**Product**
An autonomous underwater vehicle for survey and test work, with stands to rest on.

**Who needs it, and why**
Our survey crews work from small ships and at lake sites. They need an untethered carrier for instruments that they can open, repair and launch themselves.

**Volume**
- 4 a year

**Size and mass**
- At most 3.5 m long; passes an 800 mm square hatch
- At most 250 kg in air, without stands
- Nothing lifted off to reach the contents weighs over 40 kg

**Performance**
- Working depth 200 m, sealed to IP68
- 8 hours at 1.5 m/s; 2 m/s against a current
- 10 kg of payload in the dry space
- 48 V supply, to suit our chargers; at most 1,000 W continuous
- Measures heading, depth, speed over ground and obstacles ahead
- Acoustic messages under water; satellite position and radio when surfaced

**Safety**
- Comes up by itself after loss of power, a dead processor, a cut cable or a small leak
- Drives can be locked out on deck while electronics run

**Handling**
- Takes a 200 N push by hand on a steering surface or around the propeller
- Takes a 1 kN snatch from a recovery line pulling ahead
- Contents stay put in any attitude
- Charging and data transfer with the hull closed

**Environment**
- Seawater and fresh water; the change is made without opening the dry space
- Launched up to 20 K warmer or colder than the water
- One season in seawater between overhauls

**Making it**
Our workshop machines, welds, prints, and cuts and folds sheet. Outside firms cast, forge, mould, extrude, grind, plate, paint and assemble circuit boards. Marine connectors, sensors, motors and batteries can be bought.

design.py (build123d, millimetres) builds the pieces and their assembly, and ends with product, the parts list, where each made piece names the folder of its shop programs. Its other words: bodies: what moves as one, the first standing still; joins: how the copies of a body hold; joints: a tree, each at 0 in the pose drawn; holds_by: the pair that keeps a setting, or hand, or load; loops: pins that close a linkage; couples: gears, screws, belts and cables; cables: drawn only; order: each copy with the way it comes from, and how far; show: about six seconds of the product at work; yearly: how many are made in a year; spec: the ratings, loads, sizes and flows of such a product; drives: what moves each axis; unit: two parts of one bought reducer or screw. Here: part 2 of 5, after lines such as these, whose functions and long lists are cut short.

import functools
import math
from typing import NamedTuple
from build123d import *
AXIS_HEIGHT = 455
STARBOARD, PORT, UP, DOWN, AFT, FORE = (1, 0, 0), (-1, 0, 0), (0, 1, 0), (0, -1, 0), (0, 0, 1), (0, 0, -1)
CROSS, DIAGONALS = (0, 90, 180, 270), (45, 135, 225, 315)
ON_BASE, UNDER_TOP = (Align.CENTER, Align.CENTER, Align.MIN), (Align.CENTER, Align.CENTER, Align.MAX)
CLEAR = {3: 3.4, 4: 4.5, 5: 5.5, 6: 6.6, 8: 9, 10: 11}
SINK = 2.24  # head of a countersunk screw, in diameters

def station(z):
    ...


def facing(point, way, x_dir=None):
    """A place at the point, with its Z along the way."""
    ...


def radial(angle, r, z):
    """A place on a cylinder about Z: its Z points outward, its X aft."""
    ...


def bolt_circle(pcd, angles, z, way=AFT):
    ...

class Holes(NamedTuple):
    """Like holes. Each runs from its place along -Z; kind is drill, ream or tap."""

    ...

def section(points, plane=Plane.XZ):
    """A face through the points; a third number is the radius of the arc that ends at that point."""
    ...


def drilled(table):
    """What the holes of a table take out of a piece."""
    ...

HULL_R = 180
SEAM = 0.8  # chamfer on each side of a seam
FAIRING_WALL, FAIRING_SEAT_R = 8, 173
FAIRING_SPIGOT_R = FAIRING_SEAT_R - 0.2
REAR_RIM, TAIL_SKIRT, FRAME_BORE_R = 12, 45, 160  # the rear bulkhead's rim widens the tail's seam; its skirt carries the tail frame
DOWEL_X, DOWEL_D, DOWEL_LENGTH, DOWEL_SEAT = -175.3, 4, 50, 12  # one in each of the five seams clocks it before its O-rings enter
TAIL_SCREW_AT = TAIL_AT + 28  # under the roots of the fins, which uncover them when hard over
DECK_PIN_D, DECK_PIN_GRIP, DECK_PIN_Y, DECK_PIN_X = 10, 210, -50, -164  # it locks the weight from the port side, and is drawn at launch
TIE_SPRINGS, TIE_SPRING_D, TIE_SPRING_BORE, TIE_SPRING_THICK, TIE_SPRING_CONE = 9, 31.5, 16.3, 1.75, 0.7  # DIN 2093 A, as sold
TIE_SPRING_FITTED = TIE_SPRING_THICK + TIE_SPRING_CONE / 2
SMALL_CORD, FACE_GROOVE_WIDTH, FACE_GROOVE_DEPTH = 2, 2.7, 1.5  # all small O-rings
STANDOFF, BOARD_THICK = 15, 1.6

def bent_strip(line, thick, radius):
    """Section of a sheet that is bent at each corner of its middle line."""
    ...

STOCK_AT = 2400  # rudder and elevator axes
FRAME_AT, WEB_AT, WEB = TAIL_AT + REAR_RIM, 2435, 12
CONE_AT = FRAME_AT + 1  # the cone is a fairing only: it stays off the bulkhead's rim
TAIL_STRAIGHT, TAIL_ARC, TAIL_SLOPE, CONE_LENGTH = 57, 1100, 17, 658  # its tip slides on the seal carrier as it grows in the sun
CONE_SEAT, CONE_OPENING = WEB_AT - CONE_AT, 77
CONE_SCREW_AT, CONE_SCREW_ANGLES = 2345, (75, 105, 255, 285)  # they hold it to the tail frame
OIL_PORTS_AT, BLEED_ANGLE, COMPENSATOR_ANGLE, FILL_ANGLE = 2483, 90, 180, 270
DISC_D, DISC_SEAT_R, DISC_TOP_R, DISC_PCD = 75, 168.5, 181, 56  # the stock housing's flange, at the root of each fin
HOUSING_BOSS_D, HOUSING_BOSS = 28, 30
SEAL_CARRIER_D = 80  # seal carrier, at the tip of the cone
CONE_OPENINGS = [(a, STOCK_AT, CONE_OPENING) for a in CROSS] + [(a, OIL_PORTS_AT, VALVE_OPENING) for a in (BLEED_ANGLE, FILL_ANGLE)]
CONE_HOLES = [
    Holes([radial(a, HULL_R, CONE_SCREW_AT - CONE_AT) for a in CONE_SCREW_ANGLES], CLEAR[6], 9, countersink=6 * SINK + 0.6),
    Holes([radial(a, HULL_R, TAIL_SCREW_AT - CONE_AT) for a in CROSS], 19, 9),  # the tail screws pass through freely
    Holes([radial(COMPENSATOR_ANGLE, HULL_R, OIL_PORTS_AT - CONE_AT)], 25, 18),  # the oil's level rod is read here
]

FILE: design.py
def cone_line(wall=0, length=CONE_LENGTH):
    """The tail's outline from its seam: straight, an arc, then a cone."""
    slope, arc = math.radians(TAIL_SLOPE), TAIL_ARC - wall
    r, z = HULL_R - wall - arc * (1 - math.cos(slope)), TAIL_STRAIGHT + arc * math.sin(slope)
    return [(HULL_R - wall, TAIL_STRAIGHT), (r, z, -arc), (r - (length - z) * math.tan(slope), length)]


def cone_form(wall=0, before=0, beyond=0):
    with BuildPart() as form:
        revolve(section([(0, -before), (HULL_R - wall, -before), *cone_line(wall, CONE_LENGTH + beyond), (0, CONE_LENGTH + beyond)]), Axis.Z)
    return form.part


@functools.cache
def make_tail_cone():
    with BuildPart() as cone:
        add(cone_form())
        chamfer(cone.edges().sort_by(Axis.Z)[0], SEAM)
        add(cone_form(FAIRING_WALL, 1, 1), mode=Mode.SUBTRACT)
        Cylinder(FAIRING_SEAT_R, CONE_SEAT, align=ON_BASE, mode=Mode.SUBTRACT)
        Cylinder(SEAL_CARRIER_D / 2 + 0.2, CONE_LENGTH, align=ON_BASE, mode=Mode.SUBTRACT)
        for angle, at, d in CONE_OPENINGS:
            with Locations(radial(angle, HULL_R, at - CONE_AT)):
                Cylinder(d / 2, 20, align=UNDER_TOP, mode=Mode.SUBTRACT)
        add(drilled(CONE_HOLES), mode=Mode.SUBTRACT)
    return cone.part


# The tail frame carries the stock housings in its wall, and the thruster and both fin actuators on its web. Four countersunk M8 screws clamp its wall
# to the rear bulkhead's skirt, bare metal on bare metal, with 8 kN each against 0.7 kN of shear
FIN_PAIRS = {"rudder": Rot(0, 0, 0), "elevator": Rot(0, 0, 90)}  # the elevator's drive is the rudder's, turned a quarter
TILLER, CRANK, LINK, LINK_LINE = 45, 25, 70, 105
FIN_RANGE = 25
ACTUATOR_XY = (-LINK, CRANK - LINK_LINE)
ACTUATOR_D, ACTUATOR_FLANGE_D, ACTUATOR_PCD, ACTUATOR_BORE = 66, 88, 76, 58
THRUSTER_D, THRUSTER_PCD, THRUSTER_PILOT_D = 114, 101, 40
WEB_WINDOWS, WEB_WINDOW_D = ((-65, 75), (65, 75)), 76
WEB_ANODE_XY = (-118, 25)
WEB_Z = WEB_AT - FRAME_AT
ACTUATOR_SEATS = [pair * Pos(*ACTUATOR_XY, WEB_Z) for pair in FIN_PAIRS.values()]
DISC_SEATS = [radial(a, DISC_SEAT_R, STOCK_AT - FRAME_AT) for a in CROSS]
TAIL_FRAME_SECTION = [
    (THRUSTER_PILOT_D / 2, WEB_Z), (FRAME_BORE_R - 3, WEB_Z), (FRAME_BORE_R, WEB_Z - 3, 3), (FRAME_BORE_R, 1), (FRAME_BORE_R + 1, 0),
    (FAIRING_SPIGOT_R - 0.5, 0), (FAIRING_SPIGOT_R, 0.5), (FAIRING_SPIGOT_R, WEB_Z - 6), (FAIRING_SPIGOT_R - 2, WEB_Z - 2), (FRAME_BORE_R + 8, WEB_Z - 2),
    (FRAME_BORE_R + 8, WEB_Z + WEB - 1), (FRAME_BORE_R + 7, WEB_Z + WEB), (THRUSTER_PILOT_D / 2 + 0.5, WEB_Z + WEB), (THRUSTER_PILOT_D / 2, WEB_Z + WEB - 0.5),
]
TAIL_FRAME_HOLES = [
    Holes(bolt_circle(THRUSTER_PCD, DIAGONALS, WEB_Z + WEB), CLEAR[6], WEB),
    Holes([seat * p for seat in ACTUATOR_SEATS for p in bolt_circle(ACTUATOR_PCD, CROSS, WEB)], 5, WEB, "tap"),
    Holes([seat * p for seat in DISC_SEATS for p in bolt_circle(DISC_PCD, DIAGONALS, 0)], 5, 11, "tap"),
    Holes(bolt_circle(2 * (FRAME_BORE_R - 8), (90, 270), WEB_Z + WEB), 8, WEB),  # vent and drain
    Holes([Pos(*WEB_ANODE_XY, WEB_Z + WEB)], 6, WEB, "tap"),
]
FRAME_WALL_HOLES = [
    Holes([radial(a, FAIRING_SPIGOT_R, TAIL_SCREW_AT - FRAME_AT) for a in CROSS], CLEAR[8], 14, countersink=8 * SINK + 0.6),
    Holes([radial(a, FAIRING_SPIGOT_R, CONE_SCREW_AT - FRAME_AT) for a in CONE_SCREW_ANGLES], 6, 14, "tap"),
]


@functools.cache
def make_tail_frame():
    with BuildPart() as frame:
        revolve(section(TAIL_FRAME_SECTION), Axis.Z)
        with Locations(*ACTUATOR_SEATS):
            Cylinder(ACTUATOR_D / 2 + 0.1, WEB, align=ON_BASE, mode=Mode.SUBTRACT)
        with Locations(*[Pos(*p, WEB_Z) for p in WEB_WINDOWS]):
            Cylinder(WEB_WINDOW_D / 2, WEB, align=ON_BASE, mode=Mode.SUBTRACT)
        with Locations(*DISC_SEATS):
            Cylinder(DISC_D / 2 + 0.5, 10, align=ON_BASE, mode=Mode.SUBTRACT)
            Cylinder(HOUSING_BOSS_D / 2, 12, align=UNDER_TOP, mode=Mode.SUBTRACT)
        add(drilled(TAIL_FRAME_HOLES + FRAME_WALL_HOLES), mode=Mode.SUBTRACT)
    return frame.part


# ---------------------------------------------------------------- fins and their linkage

STOCK_D, SPINDLE_D = 15.875, 12  # a stock is drawn bar; its inner end, and each actuator's shaft, is a turned spindle
SPINDLE_R = SPINDLE_D / 2 - 0.015
STOCK_BUSH, OUTPUT_BUSH = (16, 18, 12, 24), (12.1, 14, 9, 20)  # free bore, outside, length and flange; pressed in, the output bush closes to 12 E10
BUSH_FLANGE, END_PLAY, ROOT_GAP = 1, 0.3, 0.8
SPRING_PIN_D, SPRING_PIN_LENGTH = 4, 24  # ISO 8752
DISC_THICKNESS, DISC_GRIP = DISC_TOP_R - DISC_SEAT_R, 7
FIN_ROOT_R, FIN_TIP_R = DISC_TOP_R + BUSH_FLANGE + ROOT_GAP, 355
FIN_SPAN = FIN_TIP_R - FIN_ROOT_R
ROOT_EDGES, TIP_EDGES = (-108, 120), (10, 145)  # leading and trailing edge, aft of the stock
FIN_THICKNESS, TRAILING_EDGE, TIP_ROUND = 0.12, 1.6, 16  # NACA 0012
FIN_SOCKET, FIN_BORE, FIN_PINS = 60, 16, (30, 50)
STOCK_INNER_R, STOCK_SCREWS = 80, (87, 99)
STOCK_LENGTH = FIN_ROOT_R + FIN_SOCKET - STOCK_INNER_R
YOKE_END = DISC_SEAT_R - HOUSING_BOSS - BUSH_FLANGE - END_PLAY
STOCK_SPINDLE = YOKE_END + 0.5 - STOCK_INNER_R
HOUSING_BORE_R = STOCK_BUSH[1] / 2
STOCK_HOUSING_SECTION = [
    (HOUSING_BORE_R, 0.5 - HOUSING_BOSS), (HOUSING_BORE_R + 0.5, -HOUSING_BOSS), (HOUSING_BOSS_D / 2 - 1, -HOUSING_BOSS), (HOUSING_BOSS_D / 2 - 0.02, 1 - HOUSING_BOSS),
    (HOUSING_BOSS_D / 2 - 0.02, 0), (DISC_D / 2 - 0.5, 0), (DISC_D / 2, 0.5), (DISC_D / 2, DISC_THICKNESS - 3), (DISC_D / 2 - 3, DISC_THICKNESS, -3),
    (HOUSING_BORE_R + 0.5, DISC_THICKNESS), (HOUSING_BORE_R, DISC_THICKNESS - 0.5),
]
STOCK_HOUSING_HOLES = [Holes(bolt_circle(DISC_PCD, DIAGONALS, DISC_THICKNESS), CLEAR[5], DISC_THICKNESS, counterbore=(9.5, DISC_THICKNESS - DISC_GRIP))]


@functools.cache
def make_stock_housing():
    with BuildPart() as housing:
        revolve(section(STOCK_HOUSING_SECTION), Axis.Z)
        add(drilled(STOCK_HOUSING_HOLES), mode=Mode.SUBTRACT)
    return housing.part


FIN_STOCK_SECTION = [
    (0, 0), (SPINDLE_R - 1, 0), (SPINDLE_R, 1), (SPINDLE_R, STOCK_SPINDLE), (STOCK_D / 2 - 1, STOCK_SPINDLE), (STOCK_D / 2, STOCK_SPINDLE + 1),
    (STOCK_D / 2, STOCK_LENGTH - 1), (STOCK_D / 2 - 1, STOCK_LENGTH), (0, STOCK_LENGTH),
]
FIN_STOCK_HOLES = [
    Holes([facing((-SPINDLE_D / 2, 0, r - STOCK_INNER_R), PORT) for r in STOCK_SCREWS], 5, SPINDLE_D, "tap"),
    Holes([facing((0, STOCK_D / 2, FIN_ROOT_R + z - STOCK_INNER_R), UP) for z in FIN_PINS], SPRING_PIN_D, STOCK_D),
]


@functools.cache
def make_fin_stock():
    with BuildPart() as stock:
        revolve(section(FIN_STOCK_SECTION), Axis.Z)
        add(drilled(FIN_STOCK_HOLES), mode=Mode.SUBTRACT)
    return stock.part


def foil(span, fullness=1.0):
    """The fin's section at a height; toward the tip it thins and its leading edge falls back."""
    lead, trail = (a + (b - a) * span / FIN_SPAN for a, b in zip(ROOT_EDGES, TIP_EDGES))
    lead, trail = lead + (1 - fullness) * TIP_ROUND, trail - (1 - fullness) * TIP_ROUND / 2
    chord, side = trail - lead, []
    for k in range(13):
        x = 1 - math.cos(k * math.pi / 24)
        naca = 5 * FIN_THICKNESS * (0.2969 * math.sqrt(x) - 0.126 * x - 0.3516 * x**2 + 0.2843 * x**3 - 0.1036 * x**4)
        side.append((lead + x * chord, naca * chord * fullness + x * TRAILING_EDGE / 2, span))
    points = side[::-1] + [(x, -y, z) for x, y, z in side[1:]]
    return Face(Wire([Edge.make_spline([Vector(p) for p in points], parameters=list(range(len(points)))), Edge.make_line(points[-1], points[0])]))


FIN_HOLES = [Holes([facing((0, 0, 0), FORE)], FIN_BORE, FIN_SOCKET, countersink=FIN_BORE + 1), Holes([facing((0, 15, z), UP) for z in FIN_PINS], SPRING_PIN_D, 30)]


@functools.cache
def make_fin():
    shoulder = FIN_SPAN - TIP_ROUND
    with BuildPart() as fin:
        loft([foil(0), foil(shoulder)])
        loft([foil(shoulder + TIP_ROUND * math.sin(a) / math.sin(1.2), math.cos(a)) for a in (0, 0.3, 0.6, 0.9, 1.2)])
        add(drilled(FIN_HOLES), mode=Mode.SUBTRACT)
        with Locations(station(FIN_SOCKET)):
            Cylinder(FIN_BORE / 2, 1, align=ON_BASE, mode=Mode.SUBTRACT)
        with Locations(station(FIN_SOCKET + 1)):
            Cone(FIN_BORE / 2, 0, FIN_BORE / 2 + 1, align=ON_BASE, mode=Mode.SUBTRACT)  # a roof that prints without support
    return fin.part


# A yoke joins the two stocks of a pair; the two yokes bow past each other. The bushes insulate it from the frame, so it has an anode of its own.
# X along the stocks, Y aft
YOKE_THICK, YOKE_HUB, YOKE_BOW, YOKE_BAR = 20, 12, 18, 8
YOKE_BOWS, YOKE_ANODE_XY = (-1, 1), (-55, 8)  # the rudder's bows forward, the elevator's aft
BALL_WIDTH, BALL_SPACER, TILLER_THICK = 9, 5, 12
TILLER_FACE = LINK_LINE + BALL_WIDTH / 2 + BALL_SPACER
YOKE = facing((0, 0, STOCK_AT), PORT, x_dir=DOWN)
YOKE_HOLES = [
    Holes([facing((YOKE_END, 0, 0), STARBOARD), facing((-YOKE_END, 0, 0), PORT)], SPINDLE_D, STOCK_SPINDLE, "ream", blind=True),
    Holes([facing((x * r, -YOKE_HUB, 0), DOWN) for x in (-1, 1) for r in STOCK_SCREWS], CLEAR[5], YOKE_HUB),
    Holes([facing((TILLER_FACE + TILLER_THICK, -TILLER, 0), STARBOARD)], 6, TILLER_THICK, "tap"),
]


def yoke_anode_seat(bow):
    return Holes([Pos(YOKE_ANODE_XY[0], bow * YOKE_ANODE_XY[1], YOKE_THICK / 2)], 5, 12, "tap", blind=True)


def yoke_outline(bow):
    """bow is 1 for the yoke that bows aft, -1 for the one that bows forward."""
    outer = [(YOKE_END, YOKE_HUB), (72, YOKE_HUB), (42, YOKE_BOW + YOKE_BAR)]
    inner = [(34, YOKE_BOW - YOKE_BAR), (66, -YOKE_HUB), (YOKE_END, -YOKE_HUB)]
    both = lambda half: half + [(-x, y) for x, y in half[::-1]]
    with BuildSketch() as outline:
        Polygon(*[(x, bow * y) for x, y in both(outer) + both(inner[::-1])[::-1]][::bow], align=None)
        with Locations((TILLER_FACE, 0)):
            Rectangle(TILLER_THICK, TILLER + 9, align=(Align.MIN, Align.MAX))
        fillet([v for v in outline.vertices() if abs(v.X) < 75], 12)
        fillet([v for v in outline.vertices() if TILLER_FACE - 1 < v.X < YOKE_END - 1 and v.Y > -TILLER], 6)
    return outline.sketch


def yoke(bow):
    with BuildPart() as bar:
        extrude(yoke_outline(bow), YOKE_THICK / 2, both=True)
        add(drilled([*YOKE_HOLES, yoke_anode_seat(bow)]), mode=Mode.SUBTRACT)
    return bar.part


@functools.cache
def make_rudder_yoke():
    return yoke(YOKE_BOWS[0])


@functools.cache
def make_elevator_yoke():
    return yoke(YOKE_BOWS[1])


# Fin actuator, drawn from the front face of the tail frame's web
LINK_AT = STOCK_AT - TILLER
CRANK_THICK, CRANK_HUB_R, CRANK_EYE_R = 10, 12, 8
CRANK_Z = LINK_AT + BALL_WIDTH / 2 + BALL_SPACER - WEB_AT
ACTUATOR_TIP = CRANK_Z + CRANK_THICK + END_PLAY + BUSH_FLANGE
CAN_FLANGE, PLATE_FLANGE, PLATE_PILOT, NOSE_FLANGE = 8, 5, 2.5, 8
PLATE_Z = -CAN_FLANGE - PLATE_FLANGE
GEARMOTOR_Z = PLATE_PILOT - CAN_FLANGE
GEARMOTOR_PILOT_D, GEARMOTOR_PCD, GEARMOTOR_SHAFT_D = 25, 35, 8
GEARMOTOR_KEY = (3, 16, 1.8)  # DIN 6885: width, length and depth in the shaft
NOSE_FLOOR = -41
SHAFT_GROOVES, SHAFT_GROOVE_WIDTH, SHAFT_GROOVE_R = (-48.9, -44.9), 2.65, 7.6
SOCKET_D, SOCKET_FROM, SOCKET_TO, SOCKET_FLOOR, ENCODER_BORE = 22, -31.5, -9, -28, 15
CAN_BORED, CAN_DRILLED, CAN_END = 112, 157, 170  # the penetrator's tail coils in its end
READER_SCREW_PCD, WIRE_HOLE_R = 36, 24.5
STOP_PCD, STOP_ANGLES = 48, (6, 174)  # the crank meets a screw's head 2 to 6 degrees past the fins' range, well short of dead centre
ACTUATOR_BORE_R, ACTUATOR_R, ACTUATOR_FLANGE_R = ACTUATOR_BORE / 2, ACTUATOR_D / 2, ACTUATOR_FLANGE_D / 2


def seal_corner(r, face, way):
    """Mouth of a bore, with the recess of an O-ring that lies round the mating pilot."""
    return [(r, face + way * FACE_GROOVE_DEPTH), (r + FACE_GROOVE_WIDTH, face + way * FACE_GROOVE_DEPTH), (r + FACE_GROOVE_WIDTH, face)]


BUSH_SEAT_R, SEAL_LAND_R, BUSH_SEAT_END = OUTPUT_BUSH[1] / 2, SPINDLE_D / 2 + 0.05, ACTUATOR_TIP + OUTPUT_BUSH[2] - BUSH_FLANGE + END_PLAY
ACTUATOR_NOSE_SECTION = [
    (BUSH_SEAT_R + 0.4, ACTUATOR_TIP), (ACTUATOR_R - 2, ACTUATOR_TIP), (ACTUATOR_R, ACTUATOR_TIP + 2),
    (ACTUATOR_R, PLATE_Z - NOSE_FLANGE), (ACTUATOR_FLANGE_R, PLATE_Z - NOSE_FLANGE), (ACTUATOR_FLANGE_R, PLATE_Z), *seal_corner(ACTUATOR_BORE_R, PLATE_Z, -1)[::-1],
    (ACTUATOR_BORE_R, NOSE_FLOOR), (SEAL_LAND_R, NOSE_FLOOR),
    *[p for z in SHAFT_GROOVES[::-1] for p in ((SEAL_LAND_R, z + SHAFT_GROOVE_WIDTH), (SHAFT_GROOVE_R, z + SHAFT_GROOVE_WIDTH), (SHAFT_GROOVE_R, z), (SEAL_LAND_R, z))],
    (SEAL_LAND_R, BUSH_SEAT_END), (BUSH_SEAT_R, BUSH_SEAT_END), (BUSH_SEAT_R, ACTUATOR_TIP + 0.4),
]
ACTUATOR_NOSE_HOLES = [
    Holes(bolt_circle(ACTUATOR_PCD, CROSS, PLATE_Z), CLEAR[5], NOSE_FLANGE),
    Holes(bolt_circle(ACTUATOR_PCD, DIAGONALS, PLATE_Z), CLEAR[4], NOSE_FLANGE),
    Holes(bolt_circle(READER_SCREW_PCD, DIAGONALS[::2], NOSE_FLOOR), 3, 6, "tap", blind=True),
    Holes(bolt_circle(STOP_PCD, STOP_ANGLES, ACTUATOR_TIP, FORE), 6, 10, "tap", blind=True),
]


@functools.cache
def make_actuator_nose():
    with BuildPart() as nose:
        revolve(section(ACTUATOR_NOSE_SECTION), Axis.Z)
        add(drilled(ACTUATOR_NOSE_HOLES), mode=Mode.SUBTRACT)
    return nose.part


PILOT_R = ACTUATOR_BORE_R - 0.025
ACTUATOR_PLATE_SECTION = [
    (GEARMOTOR_PILOT_D / 2 + 0.05, PLATE_Z - PLATE_PILOT), (PILOT_R - 0.4, PLATE_Z - PLATE_PILOT), (PILOT_R, PLATE_Z - PLATE_PILOT + 0.4), (PILOT_R, PLATE_Z), (ACTUATOR_FLANGE_R, PLATE_Z),
    (ACTUATOR_FLANGE_R, -CAN_FLANGE), (PILOT_R, -CAN_FLANGE), (PILOT_R, GEARMOTOR_Z - 0.4), (PILOT_R - 0.4, GEARMOTOR_Z), (GEARMOTOR_PILOT_D / 2 + 0.05, GEARMOTOR_Z),
]
ACTUATOR_PLATE_HOLES = [
    Holes(bolt_circle(ACTUATOR_PCD, CROSS, -CAN_FLANGE), CLEAR[5], PLATE_FLANGE),
    Holes(bolt_circle(ACTUATOR_PCD, DIAGONALS, -CAN_FLANGE), CLEAR[4], PLATE_FLANGE),
    Holes(bolt_circle(GEARMOTOR_PCD, DIAGONALS, GEARMOTOR_Z) + bolt_circle(2 * WIRE_HOLE_R, [90], GEARMOTOR_Z), CLEAR[4], PLATE_FLANGE + 2 * PLATE_PILOT),
]


@functools.cache
def make_actuator_plate():
    with BuildPart() as plate:
        revolve(section(ACTUATOR_PLATE_SECTION), Axis.Z)
        add(drilled(ACTUATOR_PLATE_HOLES), mode=Mode.SUBTRACT)
    return plate.part


ACTUATOR_CAN_SECTION = [
    (0, CAN_DRILLED), (25, CAN_DRILLED), (25, CAN_BORED), (ACTUATOR_BORE_R, CAN_BORED), *seal_corner(ACTUATOR_BORE_R, -CAN_FLANGE, 1),
    (ACTUATOR_FLANGE_R, -CAN_FLANGE), (ACTUATOR_FLANGE_R, 0), (ACTUATOR_R, 0), (ACTUATOR_R, CAN_END - 3), (ACTUATOR_R - 3, CAN_END), (0, CAN_END),
]
ACTUATOR_CAN_HOLES = [
    Holes(bolt_circle(ACTUATOR_PCD, CROSS, -CAN_FLANGE, FORE), CLEAR[5], CAN_FLANGE),
    Holes(bolt_circle(ACTUATOR_PCD, DIAGONALS, -CAN_FLANGE, FORE), 4, CAN_FLANGE, "tap"),
    Holes([station(CAN_END)], 16, CAN_END - CAN_DRILLED, "tap"),
]


@functools.cache
def make_actuator_can():
    with BuildPart() as can:
        revolve(section(ACTUATOR_CAN_SECTION), Axis.Z)
        add(drilled(ACTUATOR_CAN_HOLES), mode=Mode.SUBTRACT)
    return can.part


# The socket slides on the gear motor's key, so the sea's push on the shaft goes through the crank into the bush, not into the gears.
OUTPUT_SHAFT_SECTION = [
    (0, CRANK_Z), (SPINDLE_R - 0.8, CRANK_Z), (SPINDLE_R, CRANK_Z + 2), (SPINDLE_R, NOSE_FLOOR + END_PLAY), (ENCODER_BORE / 2 - 0.02, NOSE_FLOOR + END_PLAY), (ENCODER_BORE / 2 - 0.02, SOCKET_FROM),
    (SOCKET_D / 2, SOCKET_FROM), (SOCKET_D / 2, SOCKET_TO - 0.5), (SOCKET_D / 2 - 0.5, SOCKET_TO), (0, SOCKET_TO),
]
CRANK_PIN_Z = CRANK_THICK / 2 + 0.5
KEY_PLAY = 0.06  # on each flank, so that the socket slides; the encoder reads the shaft beyond this play
KEY_SLOT, KEY_SLOT_SIZE = radial(270, GEARMOTOR_SHAFT_D / 2 - 1, SOCKET_FLOOR + 12), (24, GEARMOTOR_KEY[0] + 2 * KEY_PLAY)
OUTPUT_SHAFT_HOLES = [
    Holes([station(SOCKET_TO)], GEARMOTOR_SHAFT_D + 0.02, SOCKET_TO - SOCKET_FLOOR, "ream", blind=True),
    Holes([facing((SPINDLE_D / 2, 0, CRANK_Z + CRANK_PIN_Z), STARBOARD)], SPRING_PIN_D, SPINDLE_D),
]


@functools.cache
def make_output_shaft():
    with BuildPart() as shaft:
        revolve(section(OUTPUT_SHAFT_SECTION), Axis.Z)
        add(drilled(OUTPUT_SHAFT_HOLES), mode=Mode.SUBTRACT)
        with BuildSketch(Plane(KEY_SLOT)):
            SlotOverall(*KEY_SLOT_SIZE)
        extrude(amount=SOCKET_D / 2, mode=Mode.SUBTRACT)
    return shaft.part


CRANK_HOLES = [
    Holes([station(CRANK_THICK)], SPINDLE_D, CRANK_THICK, "ream"),
    Holes([Pos(0, -CRANK, CRANK_THICK)], 6, CRANK_THICK, "tap"),
    Holes([facing((CRANK_HUB_R, 0, CRANK_PIN_Z), STARBOARD)], SPRING_PIN_D, 2 * CRANK_HUB_R),
]


def crank_outline():
    lean = math.asin((CRANK_HUB_R - CRANK_EYE_R) / CRANK)
    x, y = math.cos(lean), -math.sin(lean)
    hub, eye = (CRANK_HUB_R * x, CRANK_HUB_R * y), (CRANK_EYE_R * x, CRANK_EYE_R * y - CRANK)
    with BuildSketch() as outline:
        Circle(CRANK_HUB_R)
        with Locations((0, -CRANK)):
            Circle(CRANK_EYE_R)
        Polygon(eye, hub, (-hub[0], hub[1]), (-eye[0], eye[1]), align=None)
    return outline.sketch


@functools.cache
def make_crank():
    with BuildPart() as crank:
        extrude(crank_outline(), CRANK_THICK)
        add(drilled(CRANK_HOLES), mode=Mode.SUBTRACT)
    return crank.part


# ---------------------------------------------------------------- thruster
# Motor, 5 to 1 gearbox and open bearings run in 0.6 l of oil, which a compensator holds 0.3 bar above the sea. The air is drawn off at the bleed valve,
# and oil is pumped in through the fill valve until the compensator's rod shows 70 ml in store. Both valves are self-closing couplings, led out
# to the cone's skin on extensions

THRUSTER_R = THRUSTER_D / 2
COVER_AT, COVER_FLANGE, COVER_SPIGOT = WEB_AT + WEB, 12, 12
MOTOR_CAN_AT, MOTOR_CAN_LENGTH, MOTOR_BORE_R, MOTOR_PILOT = COVER_AT + COVER_FLANGE, 86, 43, 3
STATOR_R, STATOR_STACK, STATOR_SEAT, WINDING, ROTOR_BORE = 42.5, 13, 61, 5.5, 51
MOTOR_WALL = 71  # from the can's mouth to the wall that carries the aft bearing and the gearbox
ROTOR_BEARING, SHAFT_BEARING = (15, 32, 9, 20.4), (20, 42, 12, 27)  # 6002 and 6004: bore, outside, width, inner ring
BEARING_RELIEF_D, GEARBOX_PCD = 27, 70
OIL_PORT_Z, OIL_PORT_R, OIL_SPOT_D = OIL_PORTS_AT - MOTOR_CAN_AT, 54.5, 30
OIL_WAY_R, OIL_WAY_SIZE, OIL_WAY_DEPTH = 38, (5, 13), 2.5  # a hole and a groove at the top lead oil and air past the gearbox's flange
COVER_SCREWS, STERN_SCREWS, COVER_GRIP = (20, 110, 200, 290), (0, 60, 120, 180, 240, 300), 6
STERN_TUBE_AT, STERN_FLANGE, STERN_END_AT = MOTOR_CAN_AT + MOTOR_CAN_LENGTH, 10, 2965
GEARBOX_AT, GEARBOX_FLANGE, GEARBOX_LENGTH, GEAR_RATIO = STERN_TUBE_AT + MOTOR_PILOT, 8, 52, 5
STEADY_BEARING_AT = GEARBOX_AT + GEARBOX_LENGTH + 4
STERN_R, STERN_BORE_R, SEAL_CARRIER_PCD, SEAL_CARRIER_PILOT = 34, 18, 56, 4
THRUST_BEARINGS_AT = STERN_END_AT - SEAL_CARRIER_PILOT - 2 * SHAFT_BEARING[2]
CROWN_Z, CROWN_LENGTH, CROWN_BORE_R, CROWN_END_R = 22, 33, 20, 37
# The inner lip seal holds the oil, and the outer one keeps silt off it. The grease between them is open to the sea, so that neither bears more than 0.3 bar.
LIP_SEAL_BORE, LIP_SEAL_D, LIP_SEAL_WIDTH, SEAL_WEB = 19, 35, 7, (10.5, 14.5)
STRUT_THICK, STRUT_CHORD, STRUT_EDGE, STRUT_ROOT_R, STRUT_SCREW_R = 10, 32, 4, 14.5, 29  # their roots keep the outer lip seal in
STRUT_AT = STERN_END_AT + CROWN_Z
GUARD_AT, GUARD_LENGTH, GUARD_BORE_R, GUARD_WALL, GUARD_SCREWS = 2985, 115, 148, 8, (12, 26)
HUB_AT, HUB_LENGTH, HUB_R, HUB_BORE = 3022, 58, 36, 16
SPINNER_LENGTH, ANODE_D = 6.5, 50  # an anode is the spinner's tip; the screw clamps both through the anode's insert
PROPELLER_R, BLADES, BLADE_PITCH, BLADE_EDGE, ROOT_FILLET = 144, 3, 250, 0.8, 5.5
BLADE_SECTIONS = [(26, 40, 9), (55, 49, 7.5), (85, 61, 6), (110, 68, 5), (130, 64, 4.2), (147, 46, 3.5)]  # radius, chord, thickness
SMALL_KEY, LARGE_KEY = (4, 16, 2.5, 1.8), (5, 20, 3, 2.3)  # DIN 6885: width, length, depth in the shaft and in the hub

K5 = 0.005  # on the radius of each bearing's journal
COVER_SEAT = COVER_FLANGE + COVER_SPIGOT - ROTOR_BEARING[2] - END_PLAY
MOTOR_COVER_SECTION = [
    (0, -4), (THRUSTER_PILOT_D / 2 - 0.8, -4), (THRUSTER_PILOT_D / 2 - 0.025, -3.2), (THRUSTER_PILOT_D / 2 - 0.025, 0), (THRUSTER_R - 0.5, 0), (THRUSTER_R, 0.5), (THRUSTER_R, COVER_FLANGE),
    (MOTOR_BORE_R - 0.025, COVER_FLANGE), (MOTOR_BORE_R - 0.025, COVER_FLANGE + MOTOR_PILOT + 1), (MOTOR_BORE_R - 1, COVER_FLANGE + MOTOR_PILOT + 2), (24, COVER_FLANGE + MOTOR_PILOT + 2), (24, COVER_FLANGE + COVER_SPIGOT),
    (ROTOR_BEARING[1] / 2 + 0.5, COVER_FLANGE + COVER_SPIGOT), (ROTOR_BEARING[1] / 2, COVER_FLANGE + COVER_SPIGOT - 0.5), (ROTOR_BEARING[1] / 2, COVER_SEAT),
    (BEARING_RELIEF_D / 2, COVER_SEAT), (BEARING_RELIEF_D / 2, COVER_FLANGE + 1), (0, COVER_FLANGE + 1),
]
MOTOR_COVER_HOLES = [
    Holes(bolt_circle(THRUSTER_PCD, DIAGONALS, 0, FORE), 6, COVER_FLANGE, "tap"),
    Holes(bolt_circle(THRUSTER_PCD, COVER_SCREWS, 0, FORE), CLEAR[5], COVER_FLANGE, counterbore=(9.5, COVER_FLANGE - COVER_GRIP)),
]


@functools.cache
def make_motor_cover():
    with BuildPart() as cover:
        revolve(section(MOTOR_COVER_SECTION), Axis.Z)
        add(drilled(MOTOR_COVER_HOLES), mode=Mode.SUBTRACT)
    return cover.part


MOTOR_CAN_END = MOTOR_CAN_LENGTH + MOTOR_PILOT
MOTOR_CAN_SECTION = [
    *seal_corner(MOTOR_BORE_R, 0, 1), (THRUSTER_R, 0), (THRUSTER_R, MOTOR_CAN_LENGTH), (MOTOR_BORE_R - 0.025, MOTOR_CAN_LENGTH), (MOTOR_BORE_R - 0.025, MOTOR_CAN_END - 0.5), (MOTOR_BORE_R - 0.5, MOTOR_CAN_END),
    (BEARING_RELIEF_D / 2, MOTOR_CAN_END), (BEARING_RELIEF_D / 2, MOTOR_WALL + ROTOR_BEARING[2]), (ROTOR_BEARING[1] / 2, MOTOR_WALL + ROTOR_BEARING[2]), (ROTOR_BEARING[1] / 2, MOTOR_WALL + 0.5), (ROTOR_BEARING[1] / 2 + 0.5, MOTOR_WALL),
    (STATOR_R - 1.2, MOTOR_WALL), (STATOR_R - 1.2, STATOR_SEAT), (STATOR_R + 0.025, STATOR_SEAT), (STATOR_R + 0.025, STATOR_SEAT - STATOR_STACK - 1), (MOTOR_BORE_R, STATOR_SEAT - STATOR_STACK - 3),
]
CABLE_PORT, BLEED_PORT, OIL_PORT, FILL_PORT = (radial(a, OIL_PORT_R, OIL_PORT_Z) for a in (0, BLEED_ANGLE, COMPENSATOR_ANGLE, FILL_ANGLE))
OIL_WAY = Pos(0, OIL_WAY_R + (OIL_WAY_SIZE[1] - OIL_WAY_SIZE[0]) / 2, MOTOR_CAN_END)
MOTOR_CAN_HOLES = [
    Holes(bolt_circle(THRUSTER_PCD, COVER_SCREWS, 0, FORE), 5, 12, "tap", blind=True),
    Holes(bolt_circle(THRUSTER_PCD, STERN_SCREWS, MOTOR_CAN_LENGTH), 5, 12, "tap", blind=True),
    Holes(bolt_circle(GEARBOX_PCD, DIAGONALS, MOTOR_CAN_END), 5, MOTOR_CAN_END - MOTOR_WALL, "tap"),
    Holes([CABLE_PORT, BLEED_PORT, OIL_PORT, FILL_PORT], 16, 13, "tap"),
    Holes([Pos(0, OIL_WAY_R, MOTOR_CAN_END)], 4, MOTOR_CAN_END - MOTOR_WALL),
]


@functools.cache
def make_motor_can():
    with BuildPart() as can:
        revolve(section(MOTOR_CAN_SECTION), Axis.Z)
        with Locations(CABLE_PORT, BLEED_PORT, OIL_PORT, FILL_PORT):
            Cylinder(OIL_SPOT_D / 2, 5, align=ON_BASE, mode=Mode.SUBTRACT)
        with BuildSketch(Plane(OIL_WAY)):
            SlotOverall(*OIL_WAY_SIZE[::-1], rotation=90)
        extrude(amount=-OIL_WAY_DEPTH, mode=Mode.SUBTRACT)
        add(drilled(MOTOR_CAN_HOLES), mode=Mode.SUBTRACT)
    return can.part


def keyway(key, shaft_d, z):
    """Place of a key in the top of a shaft: its X along the shaft, its underside on the keyway's floor."""
    return radial(90, shaft_d / 2 - key[2], z)


FRONT_BEARING_Z, ROTOR_Z = COVER_SPIGOT - ROTOR_BEARING[2], STATOR_SEAT - STATOR_STACK - 2
ROTOR_END_Z, SUN_BORE, SUN_END_Z = STATOR_SEAT + 2, 12, MOTOR_CAN_END + 22
ROTOR_JOURNAL = ROTOR_BEARING[0] / 2 + K5
ROTOR_SHAFT_SECTION = [
    (0, FRONT_BEARING_Z), (7, FRONT_BEARING_Z), (ROTOR_JOURNAL, FRONT_BEARING_Z + 0.5), (ROTOR_JOURNAL, COVER_SPIGOT), (9.5, COVER_SPIGOT), (9.5, ROTOR_Z - 4), (13.5, ROTOR_Z),
    (ROTOR_BORE / 2 - 0.5, ROTOR_Z), (ROTOR_BORE / 2 - 0.015, ROTOR_Z + 0.5), (ROTOR_BORE / 2 - 0.015, ROTOR_END_Z), (27.5, ROTOR_END_Z), (27.5, ROTOR_END_Z + 3), (9.5, ROTOR_END_Z + 3), (9.5, MOTOR_WALL),
    (ROTOR_JOURNAL, MOTOR_WALL), (ROTOR_JOURNAL, MOTOR_WALL + ROTOR_BEARING[2] + 1), (SUN_BORE / 2 - 0.01, MOTOR_WALL + ROTOR_BEARING[2] + 2.5), (SUN_BORE / 2 - 0.01, SUN_END_Z - 0.5), (SUN_BORE / 2 - 0.5, SUN_END_Z), (0, SUN_END_Z),
]
ROTOR_KEY = keyway(SMALL_KEY, SUN_BORE, SUN_END_Z - 10)


@functools.cache
def make_rotor_shaft():
    with BuildPart() as shaft:
        revolve(section(ROTOR_SHAFT_SECTION), Axis.Z)
        with BuildSketch(Plane(ROTOR_KEY)):
            SlotOverall(SMALL_KEY[1], SMALL_KEY[0])
        extrude(amount=SMALL_KEY[0], mode=Mode.SUBTRACT)
    return shaft.part

STERN_LENGTH, GEAR_ROOM = STERN_END_AT - STERN_TUBE_AT, STEADY_BEARING_AT - STERN_TUBE_AT
SHAFT_SEAT_R, THRUST_Z = SHAFT_BEARING[1] / 2, THRUST_BEARINGS_AT - STERN_TUBE_AT
STEADY_SEAT_R, STEADY_SEAT = SHAFT_SEAT_R + 0.015, GEAR_ROOM + SHAFT_BEARING[2] + 0.5  # the steady bearing is bonded where the shaft puts it; 42 H7 for the thrust bearings
STERN_TUBE_SECTION = [
    *seal_corner(MOTOR_BORE_R, 0, 1), (THRUSTER_R, 0), (THRUSTER_R, STERN_FLANGE), (MOTOR_BORE_R + 3, STERN_FLANGE), (MOTOR_BORE_R + 3, GEAR_ROOM + 6), (STERN_R, GEAR_ROOM + 36), (STERN_R, STERN_LENGTH),
    *seal_corner(SHAFT_SEAT_R, STERN_LENGTH, -1)[::-1], (SHAFT_SEAT_R, THRUST_Z), (STERN_BORE_R, THRUST_Z), (STERN_BORE_R, STEADY_SEAT), (STEADY_SEAT_R, STEADY_SEAT),
    (STEADY_SEAT_R, GEAR_ROOM + 0.5), (SHAFT_SEAT_R + 0.5, GEAR_ROOM), (MOTOR_BORE_R - 2, GEAR_ROOM), (MOTOR_BORE_R - 2, MOTOR_PILOT + 3), (MOTOR_BORE_R, MOTOR_PILOT + 1),
]
STERN_TUBE_HOLES = [
    Holes(bolt_circle(THRUSTER_PCD, STERN_SCREWS, 0, FORE), CLEAR[5], STERN_FLANGE),
    Holes(bolt_circle(SEAL_CARRIER_PCD, DIAGONALS, STERN_LENGTH), 5, 15, "tap", blind=True),
]


@functools.cache
def make_stern_tube():
    with BuildPart() as tube:
        revolve(section(STERN_TUBE_SECTION), Axis.Z)
        add(drilled(STERN_TUBE_HOLES), mode=Mode.SUBTRACT)
    return tube.part


SHAFT_AT, SHAFT_BODY_D, SHAFT_STUB_D = GEARBOX_AT + 29, 25.4, 14
SHAFT_SEAT, CIRCLIP_R, CIRCLIP_GROOVE = SHAFT_BEARING[0] / 2 + K5, 9.5, 1.3  # groove to DIN 471
CIRCLIP_AT, SHAFT_END_AT = STERN_END_AT - SEAL_CARRIER_PILOT, HUB_AT + HUB_LENGTH - 3
TRACK_AT = CIRCLIP_AT + 5  # the seals' track is hard chromed and ground without lead; the bearings pass over it freely
PROPELLER_SHAFT_SECTION = [(r, z - SHAFT_AT) for r, z in [
    (0, SHAFT_AT), (SHAFT_STUB_D / 2 - 0.8, SHAFT_AT), (SHAFT_STUB_D / 2 - 0.01, SHAFT_AT + 0.8), (SHAFT_STUB_D / 2 - 0.01, STEADY_BEARING_AT - 2), (SHAFT_SEAT - 0.8, STEADY_BEARING_AT - 2), (SHAFT_SEAT, STEADY_BEARING_AT),
    (SHAFT_SEAT, STEADY_BEARING_AT + SHAFT_BEARING[2]), (SHAFT_BODY_D / 2, STEADY_BEARING_AT + SHAFT_BEARING[2]), (SHAFT_BODY_D / 2, THRUST_BEARINGS_AT), (SHAFT_SEAT, THRUST_BEARINGS_AT),
    (SHAFT_SEAT, CIRCLIP_AT), (CIRCLIP_R, CIRCLIP_AT), (CIRCLIP_R, CIRCLIP_AT + CIRCLIP_GROOVE), (SHAFT_SEAT, CIRCLIP_AT + CIRCLIP_GROOVE), (SHAFT_SEAT, TRACK_AT - 1.5),
    (LIP_SEAL_BORE / 2, TRACK_AT), (LIP_SEAL_BORE / 2, HUB_AT - 1.2), (LIP_SEAL_BORE / 2 - 0.4, HUB_AT),
    (HUB_BORE / 2 - 0.01, HUB_AT), (HUB_BORE / 2 - 0.01, SHAFT_END_AT - 0.8), (HUB_BORE / 2 - 0.8, SHAFT_END_AT), (0, SHAFT_END_AT),
]]
SHAFT_KEYS = [keyway(LARGE_KEY, SHAFT_STUB_D, 12.5), keyway(LARGE_KEY, HUB_BORE, HUB_AT + 18 - SHAFT_AT)]
PROPELLER_SHAFT_HOLES = [Holes([station(SHAFT_END_AT - SHAFT_AT)], 6, 14, "tap", blind=True)]


@functools.cache
def make_propeller_shaft():
    with BuildPart() as shaft:
        revolve(section(PROPELLER_SHAFT_SECTION), Axis.Z)
        with BuildSketch(*[Plane(key) for key in SHAFT_KEYS]):
            SlotOverall(LARGE_KEY[1], LARGE_KEY[0])
        extrude(amount=LARGE_KEY[0], mode=Mode.SUBTRACT)
        add(drilled(PROPELLER_SHAFT_HOLES), mode=Mode.SUBTRACT)
    return shaft.part


CROWN_END = CROWN_Z + CROWN_LENGTH
PILOT_END = 0.15 - SEAL_CARRIER_PILOT  # short of the bearings, so that the flange seats on its seal
SEAL_CARRIER_SECTION = [
    (STERN_BORE_R, PILOT_END), (SHAFT_SEAT_R - 0.5, PILOT_END), (SHAFT_SEAT_R - 0.025, PILOT_END + 0.5), (SHAFT_SEAT_R - 0.025, 0), (SEAL_CARRIER_D / 2 - 1, 0), (SEAL_CARRIER_D / 2, 1),
    (SEAL_CARRIER_D / 2, CROWN_Z), (CROWN_END_R, CROWN_END), (CROWN_BORE_R, CROWN_END), (CROWN_BORE_R, CROWN_Z), (LIP_SEAL_D / 2 + 0.3, CROWN_Z), (LIP_SEAL_D / 2, CROWN_Z - 0.5), (LIP_SEAL_D / 2, SEAL_WEB[1]),
    (STERN_BORE_R - 4, SEAL_WEB[1]), (STERN_BORE_R - 4, SEAL_WEB[0]), (LIP_SEAL_D / 2, SEAL_WEB[0]), (LIP_SEAL_D / 2, 3), (STERN_BORE_R, 1.5),
]
SEAL_CARRIER_HOLES = [
    Holes(bolt_circle(SEAL_CARRIER_PCD, DIAGONALS, CROWN_END), CLEAR[5], CROWN_END, counterbore=(9.5, CROWN_LENGTH)),
    Holes(bolt_circle(2 * STRUT_SCREW_R, CROSS, CROWN_Z), 4, 10, "tap", blind=True),
    Holes([radial(292.5, SEAL_CARRIER_D / 2, sum(SEAL_WEB) / 2)], 2.8, 27),  # opens the room between the seals to the sea
]


@functools.cache
def make_seal_carrier():
    with BuildPart() as carrier:
        revolve(section(SEAL_CARRIER_SECTION), Axis.Z)
        with Locations(station(CROWN_Z)):
            for turn in CROSS[:2]:
                Box(2 * SEAL_CARRIER_D, STRUT_THICK + 0.1, CROWN_LENGTH, rotation=(0, 0, turn), align=ON_BASE, mode=Mode.SUBTRACT)  # slots of the struts
        add(drilled(SEAL_CARRIER_HOLES), mode=Mode.SUBTRACT)
    return carrier.part


# A strut lies along X, its leading edge on z = 0.
STRUT_TIP_R, STRUT_GRIP = GUARD_BORE_R - 0.1, 27
STRUT_HOLES = [
    Holes([Pos(STRUT_SCREW_R, 0, STRUT_CHORD)], CLEAR[4], STRUT_CHORD, counterbore=(7.5, STRUT_CHORD - STRUT_GRIP)),
    Holes([facing((STRUT_TIP_R, 0, GUARD_AT + z - STRUT_AT), STARBOARD) for z in GUARD_SCREWS], 4, 10, "tap", blind=True),
]


@functools.cache
def make_strut():
    with BuildPart() as strut:
        with BuildSketch(Plane.YZ.offset(STRUT_ROOT_R)):
            RectangleRounded(STRUT_THICK, STRUT_CHORD, STRUT_EDGE, align=(Align.CENTER, Align.MIN))
        extrude(amount=STRUT_TIP_R - STRUT_ROOT_R)
        add(drilled(STRUT_HOLES), mode=Mode.SUBTRACT)
    return strut.part


GUARD_R, GUARD_NOSE = GUARD_BORE_R + GUARD_WALL, 3.5
GUARD_TAIL_R, GUARD_EDGE = GUARD_BORE_R + 2.5, 0.5  # the trailing edge is chamfered inside and out
GUARD_RING_SECTION = [
    (GUARD_BORE_R, GUARD_NOSE), (GUARD_BORE_R + GUARD_NOSE, 0, -GUARD_NOSE), (GUARD_R - GUARD_NOSE, 0), (GUARD_R, GUARD_NOSE, -GUARD_NOSE), (GUARD_R, 45),
    (GUARD_TAIL_R, GUARD_LENGTH - GUARD_EDGE, -450), (GUARD_TAIL_R - GUARD_EDGE, GUARD_LENGTH), (GUARD_BORE_R + GUARD_EDGE, GUARD_LENGTH), (GUARD_BORE_R, GUARD_LENGTH - GUARD_EDGE),
]
GUARD_SCREW_SEATS = [radial(a, GUARD_R, z) for a in CROSS for z in GUARD_SCREWS]
GUARD_RING_HOLES = [Holes(GUARD_SCREW_SEATS, CLEAR[4], GUARD_WALL + 1, countersink=4 * SINK + 0.4)]


@functools.cache
def make_guard_ring():
    with BuildPart() as ring:
        revolve(section(GUARD_RING_SECTION), Axis.Z)
        add(drilled(GUARD_RING_HOLES), mode=Mode.SUBTRACT)
    return ring.part


def blade_section(r, chord, thick):
    """A reversible, biconvex section, set at the angle of the helix."""
    angle = math.atan2(BLADE_PITCH, 2 * math.pi * r)
    with BuildSketch(Plane((-r, 0, HUB_LENGTH / 2), x_dir=(0, math.cos(angle), math.sin(angle)), z_dir=PORT)) as lens:
        with BuildLine():
            ThreePointArc((-chord / 2, 0), (0, thick / 2), (chord / 2, 0))
            ThreePointArc((chord / 2, 0), (0, -thick / 2), (-chord / 2, 0))
        make_face()
        fillet(lens.vertices(), BLADE_EDGE)
    return lens.sketch


@functools.cache
def blade_on_hub():
    with BuildPart() as blade:
        loft([blade_section(*row) for row in BLADE_SECTIONS])
        Cylinder(PROPELLER_R, HUB_LENGTH, align=ON_BASE, mode=Mode.INTERSECT)
        Cylinder(HUB_R, HUB_LENGTH, align=ON_BASE)
        fillet([e for e in blade.edges() if e.geom_type == GeomType.BSPLINE and abs(math.hypot(*tuple(e @ 0.5)[:2]) - HUB_R) < 0.1], ROOT_FILLET)
    return blade.part


@functools.cache
def make_propeller():
    with BuildPart() as third:
        add(blade_on_hub())
        with BuildSketch():
            Polygon((0, 0), *[(-400 * math.cos(a), 400 * math.sin(a)) for a in (math.pi / BLADES, -math.pi / BLADES)], align=None)
        extrude(amount=HUB_LENGTH, mode=Mode.INTERSECT)
    with BuildPart() as propeller:
        with PolarLocations(0, BLADES):
            add(third.part)
        Cylinder(HUB_BORE / 2, HUB_LENGTH, align=ON_BASE, mode=Mode.SUBTRACT)
        Box(LARGE_KEY[0], HUB_BORE / 2 + LARGE_KEY[3], HUB_LENGTH, align=(Align.CENTER, Align.MIN, Align.MIN), mode=Mode.SUBTRACT)
    return propeller.part


SPINNER_SECTION = [
    (CLEAR[6] / 2, -2), (HUB_BORE / 2 - 0.4, -2), (HUB_BORE / 2 - 0.05, -1.6), (HUB_BORE / 2 - 0.05, 0), (HUB_R, 0), (HUB_R, 3), (ANODE_D / 2, SPINNER_LENGTH), (CLEAR[6] / 2, SPINNER_LENGTH),
]


@functools.cache
def make_spinner():
    with BuildPart() as spinner:
        revolve(section(SPINNER_SECTION), Axis.Z)
    return spinner.part


# ---------------------------------------------------------------- stands
# Drawn on the floor: X across the hull, Y along it, Z up.

STAND_STATIONS = (650, 1482, 2160)
CHANNEL_WIDTH, CHANNEL_DEPTH, STEEL = 101.6, 38.1, 4.76
STAND_WIDTH, LEG_HEIGHT, BEAM_TOP = 332, 295, 257
BEAM_LENGTH = STAND_WIDTH - 2 * CHANNEL_DEPTH
FOOT_LENGTH, FOOT_SIDE, FOOT_BEND, FOOT_CORNER, FOOT_HOLES = 260, 42, 6, 22, (-105, 105)
POST_WIDTH, POST_DEPTH, POST_SCREWS = 45, 60, (-14, 14)
CHOCK_WIDTH, CHOCK_LENGTH, CHOCK_HEIGHT, CHOCK_SCREWS = 250, 90, 44, (-105, 105)
LEG_CAP_SIZE = ((STAND_WIDTH - CHOCK_WIDTH) / 2, CHANNEL_WIDTH, BEAM_TOP + CHOCK_HEIGHT - LEG_HEIGHT)  # flush with the chock
LINER_THICK, LINER_WIDTH, LINER_SPAN, LINER_BEND, LINER_FLAT = 3, 80, 316, 6, 4
WOOD_SCREW = 5


def channel(length):
    """Steel channel along Z, its back on x = 0."""
    with BuildPart() as bar:
        with BuildSketch():
            Rectangle(CHANNEL_DEPTH, CHANNEL_WIDTH, align=(Align.MIN, Align.CENTER))
            with Locations((STEEL, 0)):
                Rectangle(CHANNEL_DEPTH, CHANNEL_WIDTH - 2 * STEEL, align=(Align.MIN, Align.CENTER), mode=Mode.SUBTRACT)
        extrude(amount=length)
    return bar.part


@functools.cache
def make_stand_leg():
    return channel(LEG_HEIGHT)


STAND_BEAM_HOLES = [
    Holes([facing((0, y, BEAM_LENGTH / 2), PORT) for y in POST_SCREWS], CLEAR[5], STEEL, countersink=2 * WOOD_SCREW + 0.4),
    Holes([facing((STEEL, 0, BEAM_LENGTH / 2 + x), STARBOARD) for x in CHOCK_SCREWS], CLEAR[5], STEEL, countersink=2 * WOOD_SCREW + 0.4),
]


@functools.cache
def make_stand_beam():
    with BuildPart() as beam:
        add(channel(BEAM_LENGTH))
        add(drilled(STAND_BEAM_HOLES), mode=Mode.SUBTRACT)
    return beam.part


FOOT_LINE = [(STEEL / 2, FOOT_SIDE), (STEEL / 2, STEEL / 2), (FOOT_SIDE + 8, STEEL / 2)]
STAND_FOOT_HOLES = [Holes([Pos(FOOT_SIDE - 8, y, STEEL) for y in FOOT_HOLES], CLEAR[8], STEEL)]


@functools.cache
def make_stand_foot():
    with BuildPart() as foot:
        extrude(Plane.XZ * bent_strip(FOOT_LINE, STEEL, FOOT_BEND), FOOT_LENGTH / 2, both=True)
        fillet(foot.edges().filter_by(Axis.X).group_by(Axis.Z)[-1], FOOT_CORNER)
        add(drilled(STAND_FOOT_HOLES), mode=Mode.SUBTRACT)
    return foot.part


POST_HEIGHT = BEAM_TOP - STEEL
STAND_POST_HOLES = [Holes([Pos(0, y, POST_HEIGHT) for y in POST_SCREWS], 3.5, 32, blind=True)]


@functools.cache
def make_stand_post():
    with BuildPart() as post:
        Box(POST_WIDTH, POST_DEPTH, POST_HEIGHT, align=ON_BASE)
        add(drilled(STAND_POST_HOLES), mode=Mode.SUBTRACT)
    return post.part


CHOCK_SEAT_R, CHOCK_AXIS = HULL_R + LINER_THICK, AXIS_HEIGHT - BEAM_TOP
CHOCK_HOLES = [Holes([facing((x, 0, 0), FORE) for x in CHOCK_SCREWS], 3.5, 32, blind=True)]


@functools.cache
def make_chock():
    with BuildPart() as chock:
        with BuildSketch(Plane.XZ):
            Rectangle(CHOCK_WIDTH, CHOCK_HEIGHT, align=(Align.CENTER, Align.MIN))
            with Locations((0, CHOCK_AXIS)):
                Circle(CHOCK_SEAT_R, mode=Mode.SUBTRACT)
        extrude(amount=CHOCK_LENGTH / 2, both=True)
        add(drilled(CHOCK_HOLES), mode=Mode.SUBTRACT)
    return chock.part


@functools.cache
def make_leg_cap():
    with BuildPart() as cap:
        Box(*LEG_CAP_SIZE, align=(Align.MAX, Align.CENTER, Align.MIN))
    return cap.part


# The liner lies in the chock's hollow, and turns out over its top onto the leg caps. Its middle line, about the hull's axis:
LINER_R, LINER_TURN_R, LINER_EAR_Z = HULL_R + LINER_THICK / 2, LINER_BEND + LINER_THICK / 2, CHOCK_HEIGHT + LINER_THICK / 2 - CHOCK_AXIS
LINER_SLOPE = math.acos((LINER_TURN_R - LINER_EAR_Z) / math.hypot(LINER_R + LINER_TURN_R, LINER_FLAT)) - math.atan2(LINER_FLAT, LINER_R + LINER_TURN_R)
LINER_EAR_X = (LINER_R + LINER_TURN_R) * math.sin(LINER_SLOPE) + LINER_FLAT * math.cos(LINER_SLOPE)


@functools.cache
def make_chock_liner():
    with BuildPart() as liner:
        with BuildSketch(Plane.XZ):
            with BuildLine() as middle:
                hollow = CenterArc((0, 0), LINER_R, 270 - math.degrees(LINER_SLOPE), 2 * math.degrees(LINER_SLOPE))
                flat = Line(hollow @ 1, hollow @ 1 + (hollow % 1) * LINER_FLAT)
                turn = TangentArc(flat @ 1, (LINER_EAR_X, LINER_EAR_Z), tangent=flat % 1)
                ear = Line(turn @ 1, (LINER_SPAN / 2, LINER_EAR_Z))
                mirror([flat, turn, ear], Plane.YZ)
            trace(middle.line, LINER_THICK)
        extrude(amount=LINER_WIDTH / 2, both=True)
    return liner.part


# ---------------------------------------------------------------- standard parts

CAP_HEADS = {3: (5.5, 2.5), 4: (7, 3), 5: (8.5, 4), 6: (10, 5), 8: (13, 6), 10: (16, 8)}  # ISO 4762: head and key
SUNK_KEYS = {4: 2.5, 5: 3, 6: 4, 8: 5}  # ISO 10642
BONDED_SEAL, BONDED_SEALS = 1.5, {10: (10.7, 12.6, 16), 12: (12.7, 14.6, 18)}  # thickness; bore of lip and ring, outside
LOCK_WASHER = 2.2  # a wedge-lock pair, M6
DECK_PIN_EYE = 10
TAG_WIDTH, TAG_THICK, TAG_TUBE, TAG_CRIMP, TAG_END = 8, 1.6, 4.2, 7, 14  # ring terminal 2.5 mm2, M4
STUD, STUD_RELIEF = 6, 0.75  # of a standoff
ROD_END_REACH, ROD_END_THREAD, BALL_D, LINK_ROD, THIN_NUT = 30, 12, 12.7, 30, 3  # ISO 12240-4, M6


def hexagon(across, low, high):
    with BuildPart() as prism:
        with BuildSketch(Plane.XY.offset(low)):
            RegularPolygon(across / 2, 6, major_radius=False)
        extrude(amount=high - low)
    return prism.part


def turned(points, *cuts):
    """A round part from its half section, less the given rooms."""
    with BuildPart() as part:
        revolve(section(points), Axis.Z)
        for cut in cuts:
            add(cut, mode=Mode.SUBTRACT)
    return part.part


def sleeve(bore, outside, low, high):
    return [(bore / 2, low), (outside / 2, low), (outside / 2, high), (bore / 2, high)]


def shank(d, length):
    return [(0, -length), (0.4 * d, -length), (d / 2, 0.1 * d - length)]


@functools.cache
def make_cap_screw(d, length):
    head, key = CAP_HEADS[d]
    return turned([*shank(d, length), (d / 2, 0), (head / 2, 0), (head / 2, 0.9 * d), (0.45 * head, d), (0, d)], hexagon(key, 0.45 * d, d))


@functools.cache
def make_countersunk_screw(d, length):
    return turned([*shank(d, length), (d / 2, (1 - SINK) * d / 2), (SINK * d / 2, 0), (0, 0)], hexagon(SUNK_KEYS[d], -0.44 * d, 0))


@functools.cache
def make_lock_washer():
    return turned(sleeve(6.5, 10.8, 0, LOCK_WASHER))


@functools.cache
def make_washer(bore, outside, thick):
    return turned(sleeve(bore, outside, 0, thick))


@functools.cache
def make_disc_spring():
    r, bore = TIE_SPRING_D / 2, TIE_SPRING_BORE / 2
    return turned([(r, 0), (r, TIE_SPRING_THICK), (bore, TIE_SPRING_FITTED), (bore, TIE_SPRING_FITTED - TIE_SPRING_THICK)])


@functools.cache
def make_lock_nut():
    with BuildPart() as nut:
        revolve(section([(4, 0), (6.5, 0), (7.6, 0.8), (7.6, 6), (6.1, 6.8), (6.1, 8.3), (5.2, 9.2), (4, 9.2)]), Axis.Z)
        add(hexagon(13, 0, 9.2), mode=Mode.INTERSECT)
    return nut.part


@functools.cache
def make_deck_pin():
    with BuildPart() as pin:
        revolve(section([*shank(DECK_PIN_D, DECK_PIN_GRIP + 10), (DECK_PIN_D / 2, 0), (7.25, 0), (7.25, 3), (DECK_PIN_D / 2, 3), (DECK_PIN_D / 2, 13), (0, 13)]), Axis.Z)
        with Locations((-5, 0, 3), (5, 0, 3)):
            Box(5, DECK_PIN_D, 10, align=ON_BASE, mode=Mode.SUBTRACT)
        with Locations(station(DECK_PIN_EYE)):
            Cylinder(1.5, DECK_PIN_D, rotation=(0, 90, 0), mode=Mode.SUBTRACT)
        with Locations((DECK_PIN_D / 2 - 1.3, 0, -DECK_PIN_GRIP - 2)):
            Sphere(2)  # its sprung ball
    return pin.part


@functools.cache
def make_deck_pin_ring():
    with BuildPart() as ring:
        with Locations((0, -13, DECK_PIN_EYE)):
            Torus(13, 1)
    return ring.part


@functools.cache
def make_wood_screw():
    r = WOOD_SCREW / 2
    return turned([(0, -35), (0.2, -35), (r, -29), (r, -r), (2 * r, 0), (0, 0)], hexagon(3, -2.2, 0))


@functools.cache
def make_dowel():
    r, length = DOWEL_D / 2, DOWEL_LENGTH
    return turned([(0, 0), (r - 0.4, 0), (r, 0.4), (r, length - 0.4), (r - 0.4, length), (0, length)])


@functools.cache
def make_spring_pin():
    r, half = SPRING_PIN_D / 2, SPRING_PIN_LENGTH / 2
    with BuildPart() as pin:
        revolve(section([(r - 0.8, -half), (r - 0.4, -half), (r, 0.75 - half), (r, half - 0.75), (r - 0.4, half), (r - 0.8, half)]), Axis.Z)
        Box(0.5, r, SPRING_PIN_LENGTH, align=(Align.CENTER, Align.MAX, Align.CENTER), mode=Mode.SUBTRACT)
    return pin.part


@functools.cache
def make_threaded_rod(d, length):
    return turned([*shank(d, length), (d / 2, 0), (0, 0)])


@functools.cache
def make_thin_nut(d, across, high):
    with BuildPart() as nut:
        add(hexagon(across, 0, high))
        Cylinder(d / 2, high, align=ON_BASE, mode=Mode.SUBTRACT)
    return nut.part


@functools.cache
def make_bonding_tag():
    """Its palm lies on z = 0, and the wire leaves along X."""
    with BuildPart() as tag:
        with BuildSketch():
            Circle(TAG_WIDTH / 2)
            Rectangle(TAG_WIDTH / 2 + 0.1, TAG_WIDTH, align=(Align.MIN, Align.CENTER))
            Circle(2.15, mode=Mode.SUBTRACT)
        extrude(amount=TAG_THICK)
        with BuildSketch(Plane.YZ.offset(TAG_WIDTH / 2)):
            RectangleRounded(TAG_WIDTH, TAG_THICK, 0.3, align=(Align.CENTER, Align.MIN))
        with BuildSketch(Plane.YZ.offset(TAG_END - TAG_CRIMP)):
            RectangleRounded(TAG_TUBE, TAG_TUBE, TAG_TUBE / 2 - 0.02, align=(Align.CENTER, Align.MIN))
        loft()
        with BuildSketch(Plane.YZ.offset(TAG_END)):
            with Locations((0, TAG_TUBE / 2)):
                Circle(TAG_TUBE / 2)
                Circle(1.3, mode=Mode.SUBTRACT)
        extrude(amount=-TAG_CRIMP)
    return tag.part


@functools.cache
def make_standoff():
    with BuildPart() as standoff:
        revolve(section([(0, 0), (2.8, 0), (3.25, 0.45), (3.25, STANDOFF - 0.45), (2.8, STANDOFF), (1.5, STANDOFF), (1.5, STANDOFF - STUD), (0, STANDOFF - STUD)]), Axis.Z)
        add(hexagon(5.5, 0, STANDOFF), rotation=(0, 0, 30), mode=Mode.INTERSECT)
        revolve(section([*shank(3, STUD), (1.5, -STUD_RELIEF), (1.18, -STUD_RELIEF), (1.18, 0), (0, 0)]), Axis.Z)
    return standoff.part


@functools.cache
def make_o_ring(bore, cord=SMALL_CORD):
    with BuildPart() as ring:
        Torus((bore + cord) / 2, cord / 2)
    return ring.part


@functools.cache
def make_mast_seal(width, length, corner):
    track = RectangleRounded(width, length, corner).wire()
    with BuildPart() as ring:
        with BuildSketch(Plane(track @ 0, z_dir=track % 0)):
            Circle(SMALL_CORD / 2)
        sweep(path=track)
    return ring.part


@functools.cache
def make_bonded_seal_ring(d):
    return turned(sleeve(*BONDED_SEALS[d][1:], 0, BONDED_SEAL))


@functools.cache
def make_bonded_seal_lip(d):
    r, web, t = BONDED_SEALS[d][0] / 2, BONDED_SEALS[d][1] / 2, BONDED_SEAL
    return turned([(r, 0.3 * t), (r + 0.25, -0.22), (r + 0.5, -0.22), (web, 0), (web, t), (r + 0.5, t + 0.22), (r + 0.25, t + 0.22), (r, 0.7 * t)])


@functools.cache
def make_screw_plug():
    return turned([*shank(12, 12), (6, 0), (8.5, 0), (8.5, 2.5), (8, 3), (0, 3)], hexagon(6, -4, 3))


@functools.cache
def make_eye_bolt():
    with BuildPart() as bolt:
        revolve(section([*shank(8, 13), (4, 0), (10, 0), (10, 2.7), (2.2, 6), (0, 6)]), Axis.Z)
        with Locations(Location((0, 0, 18), (90, 0, 0))):
            Torus(14, 4)
    return bolt.part


@functools.cache
def make_inner_ring(bore, outside, width, shoulder):
    return turned(sleeve(bore, shoulder, 0, width))
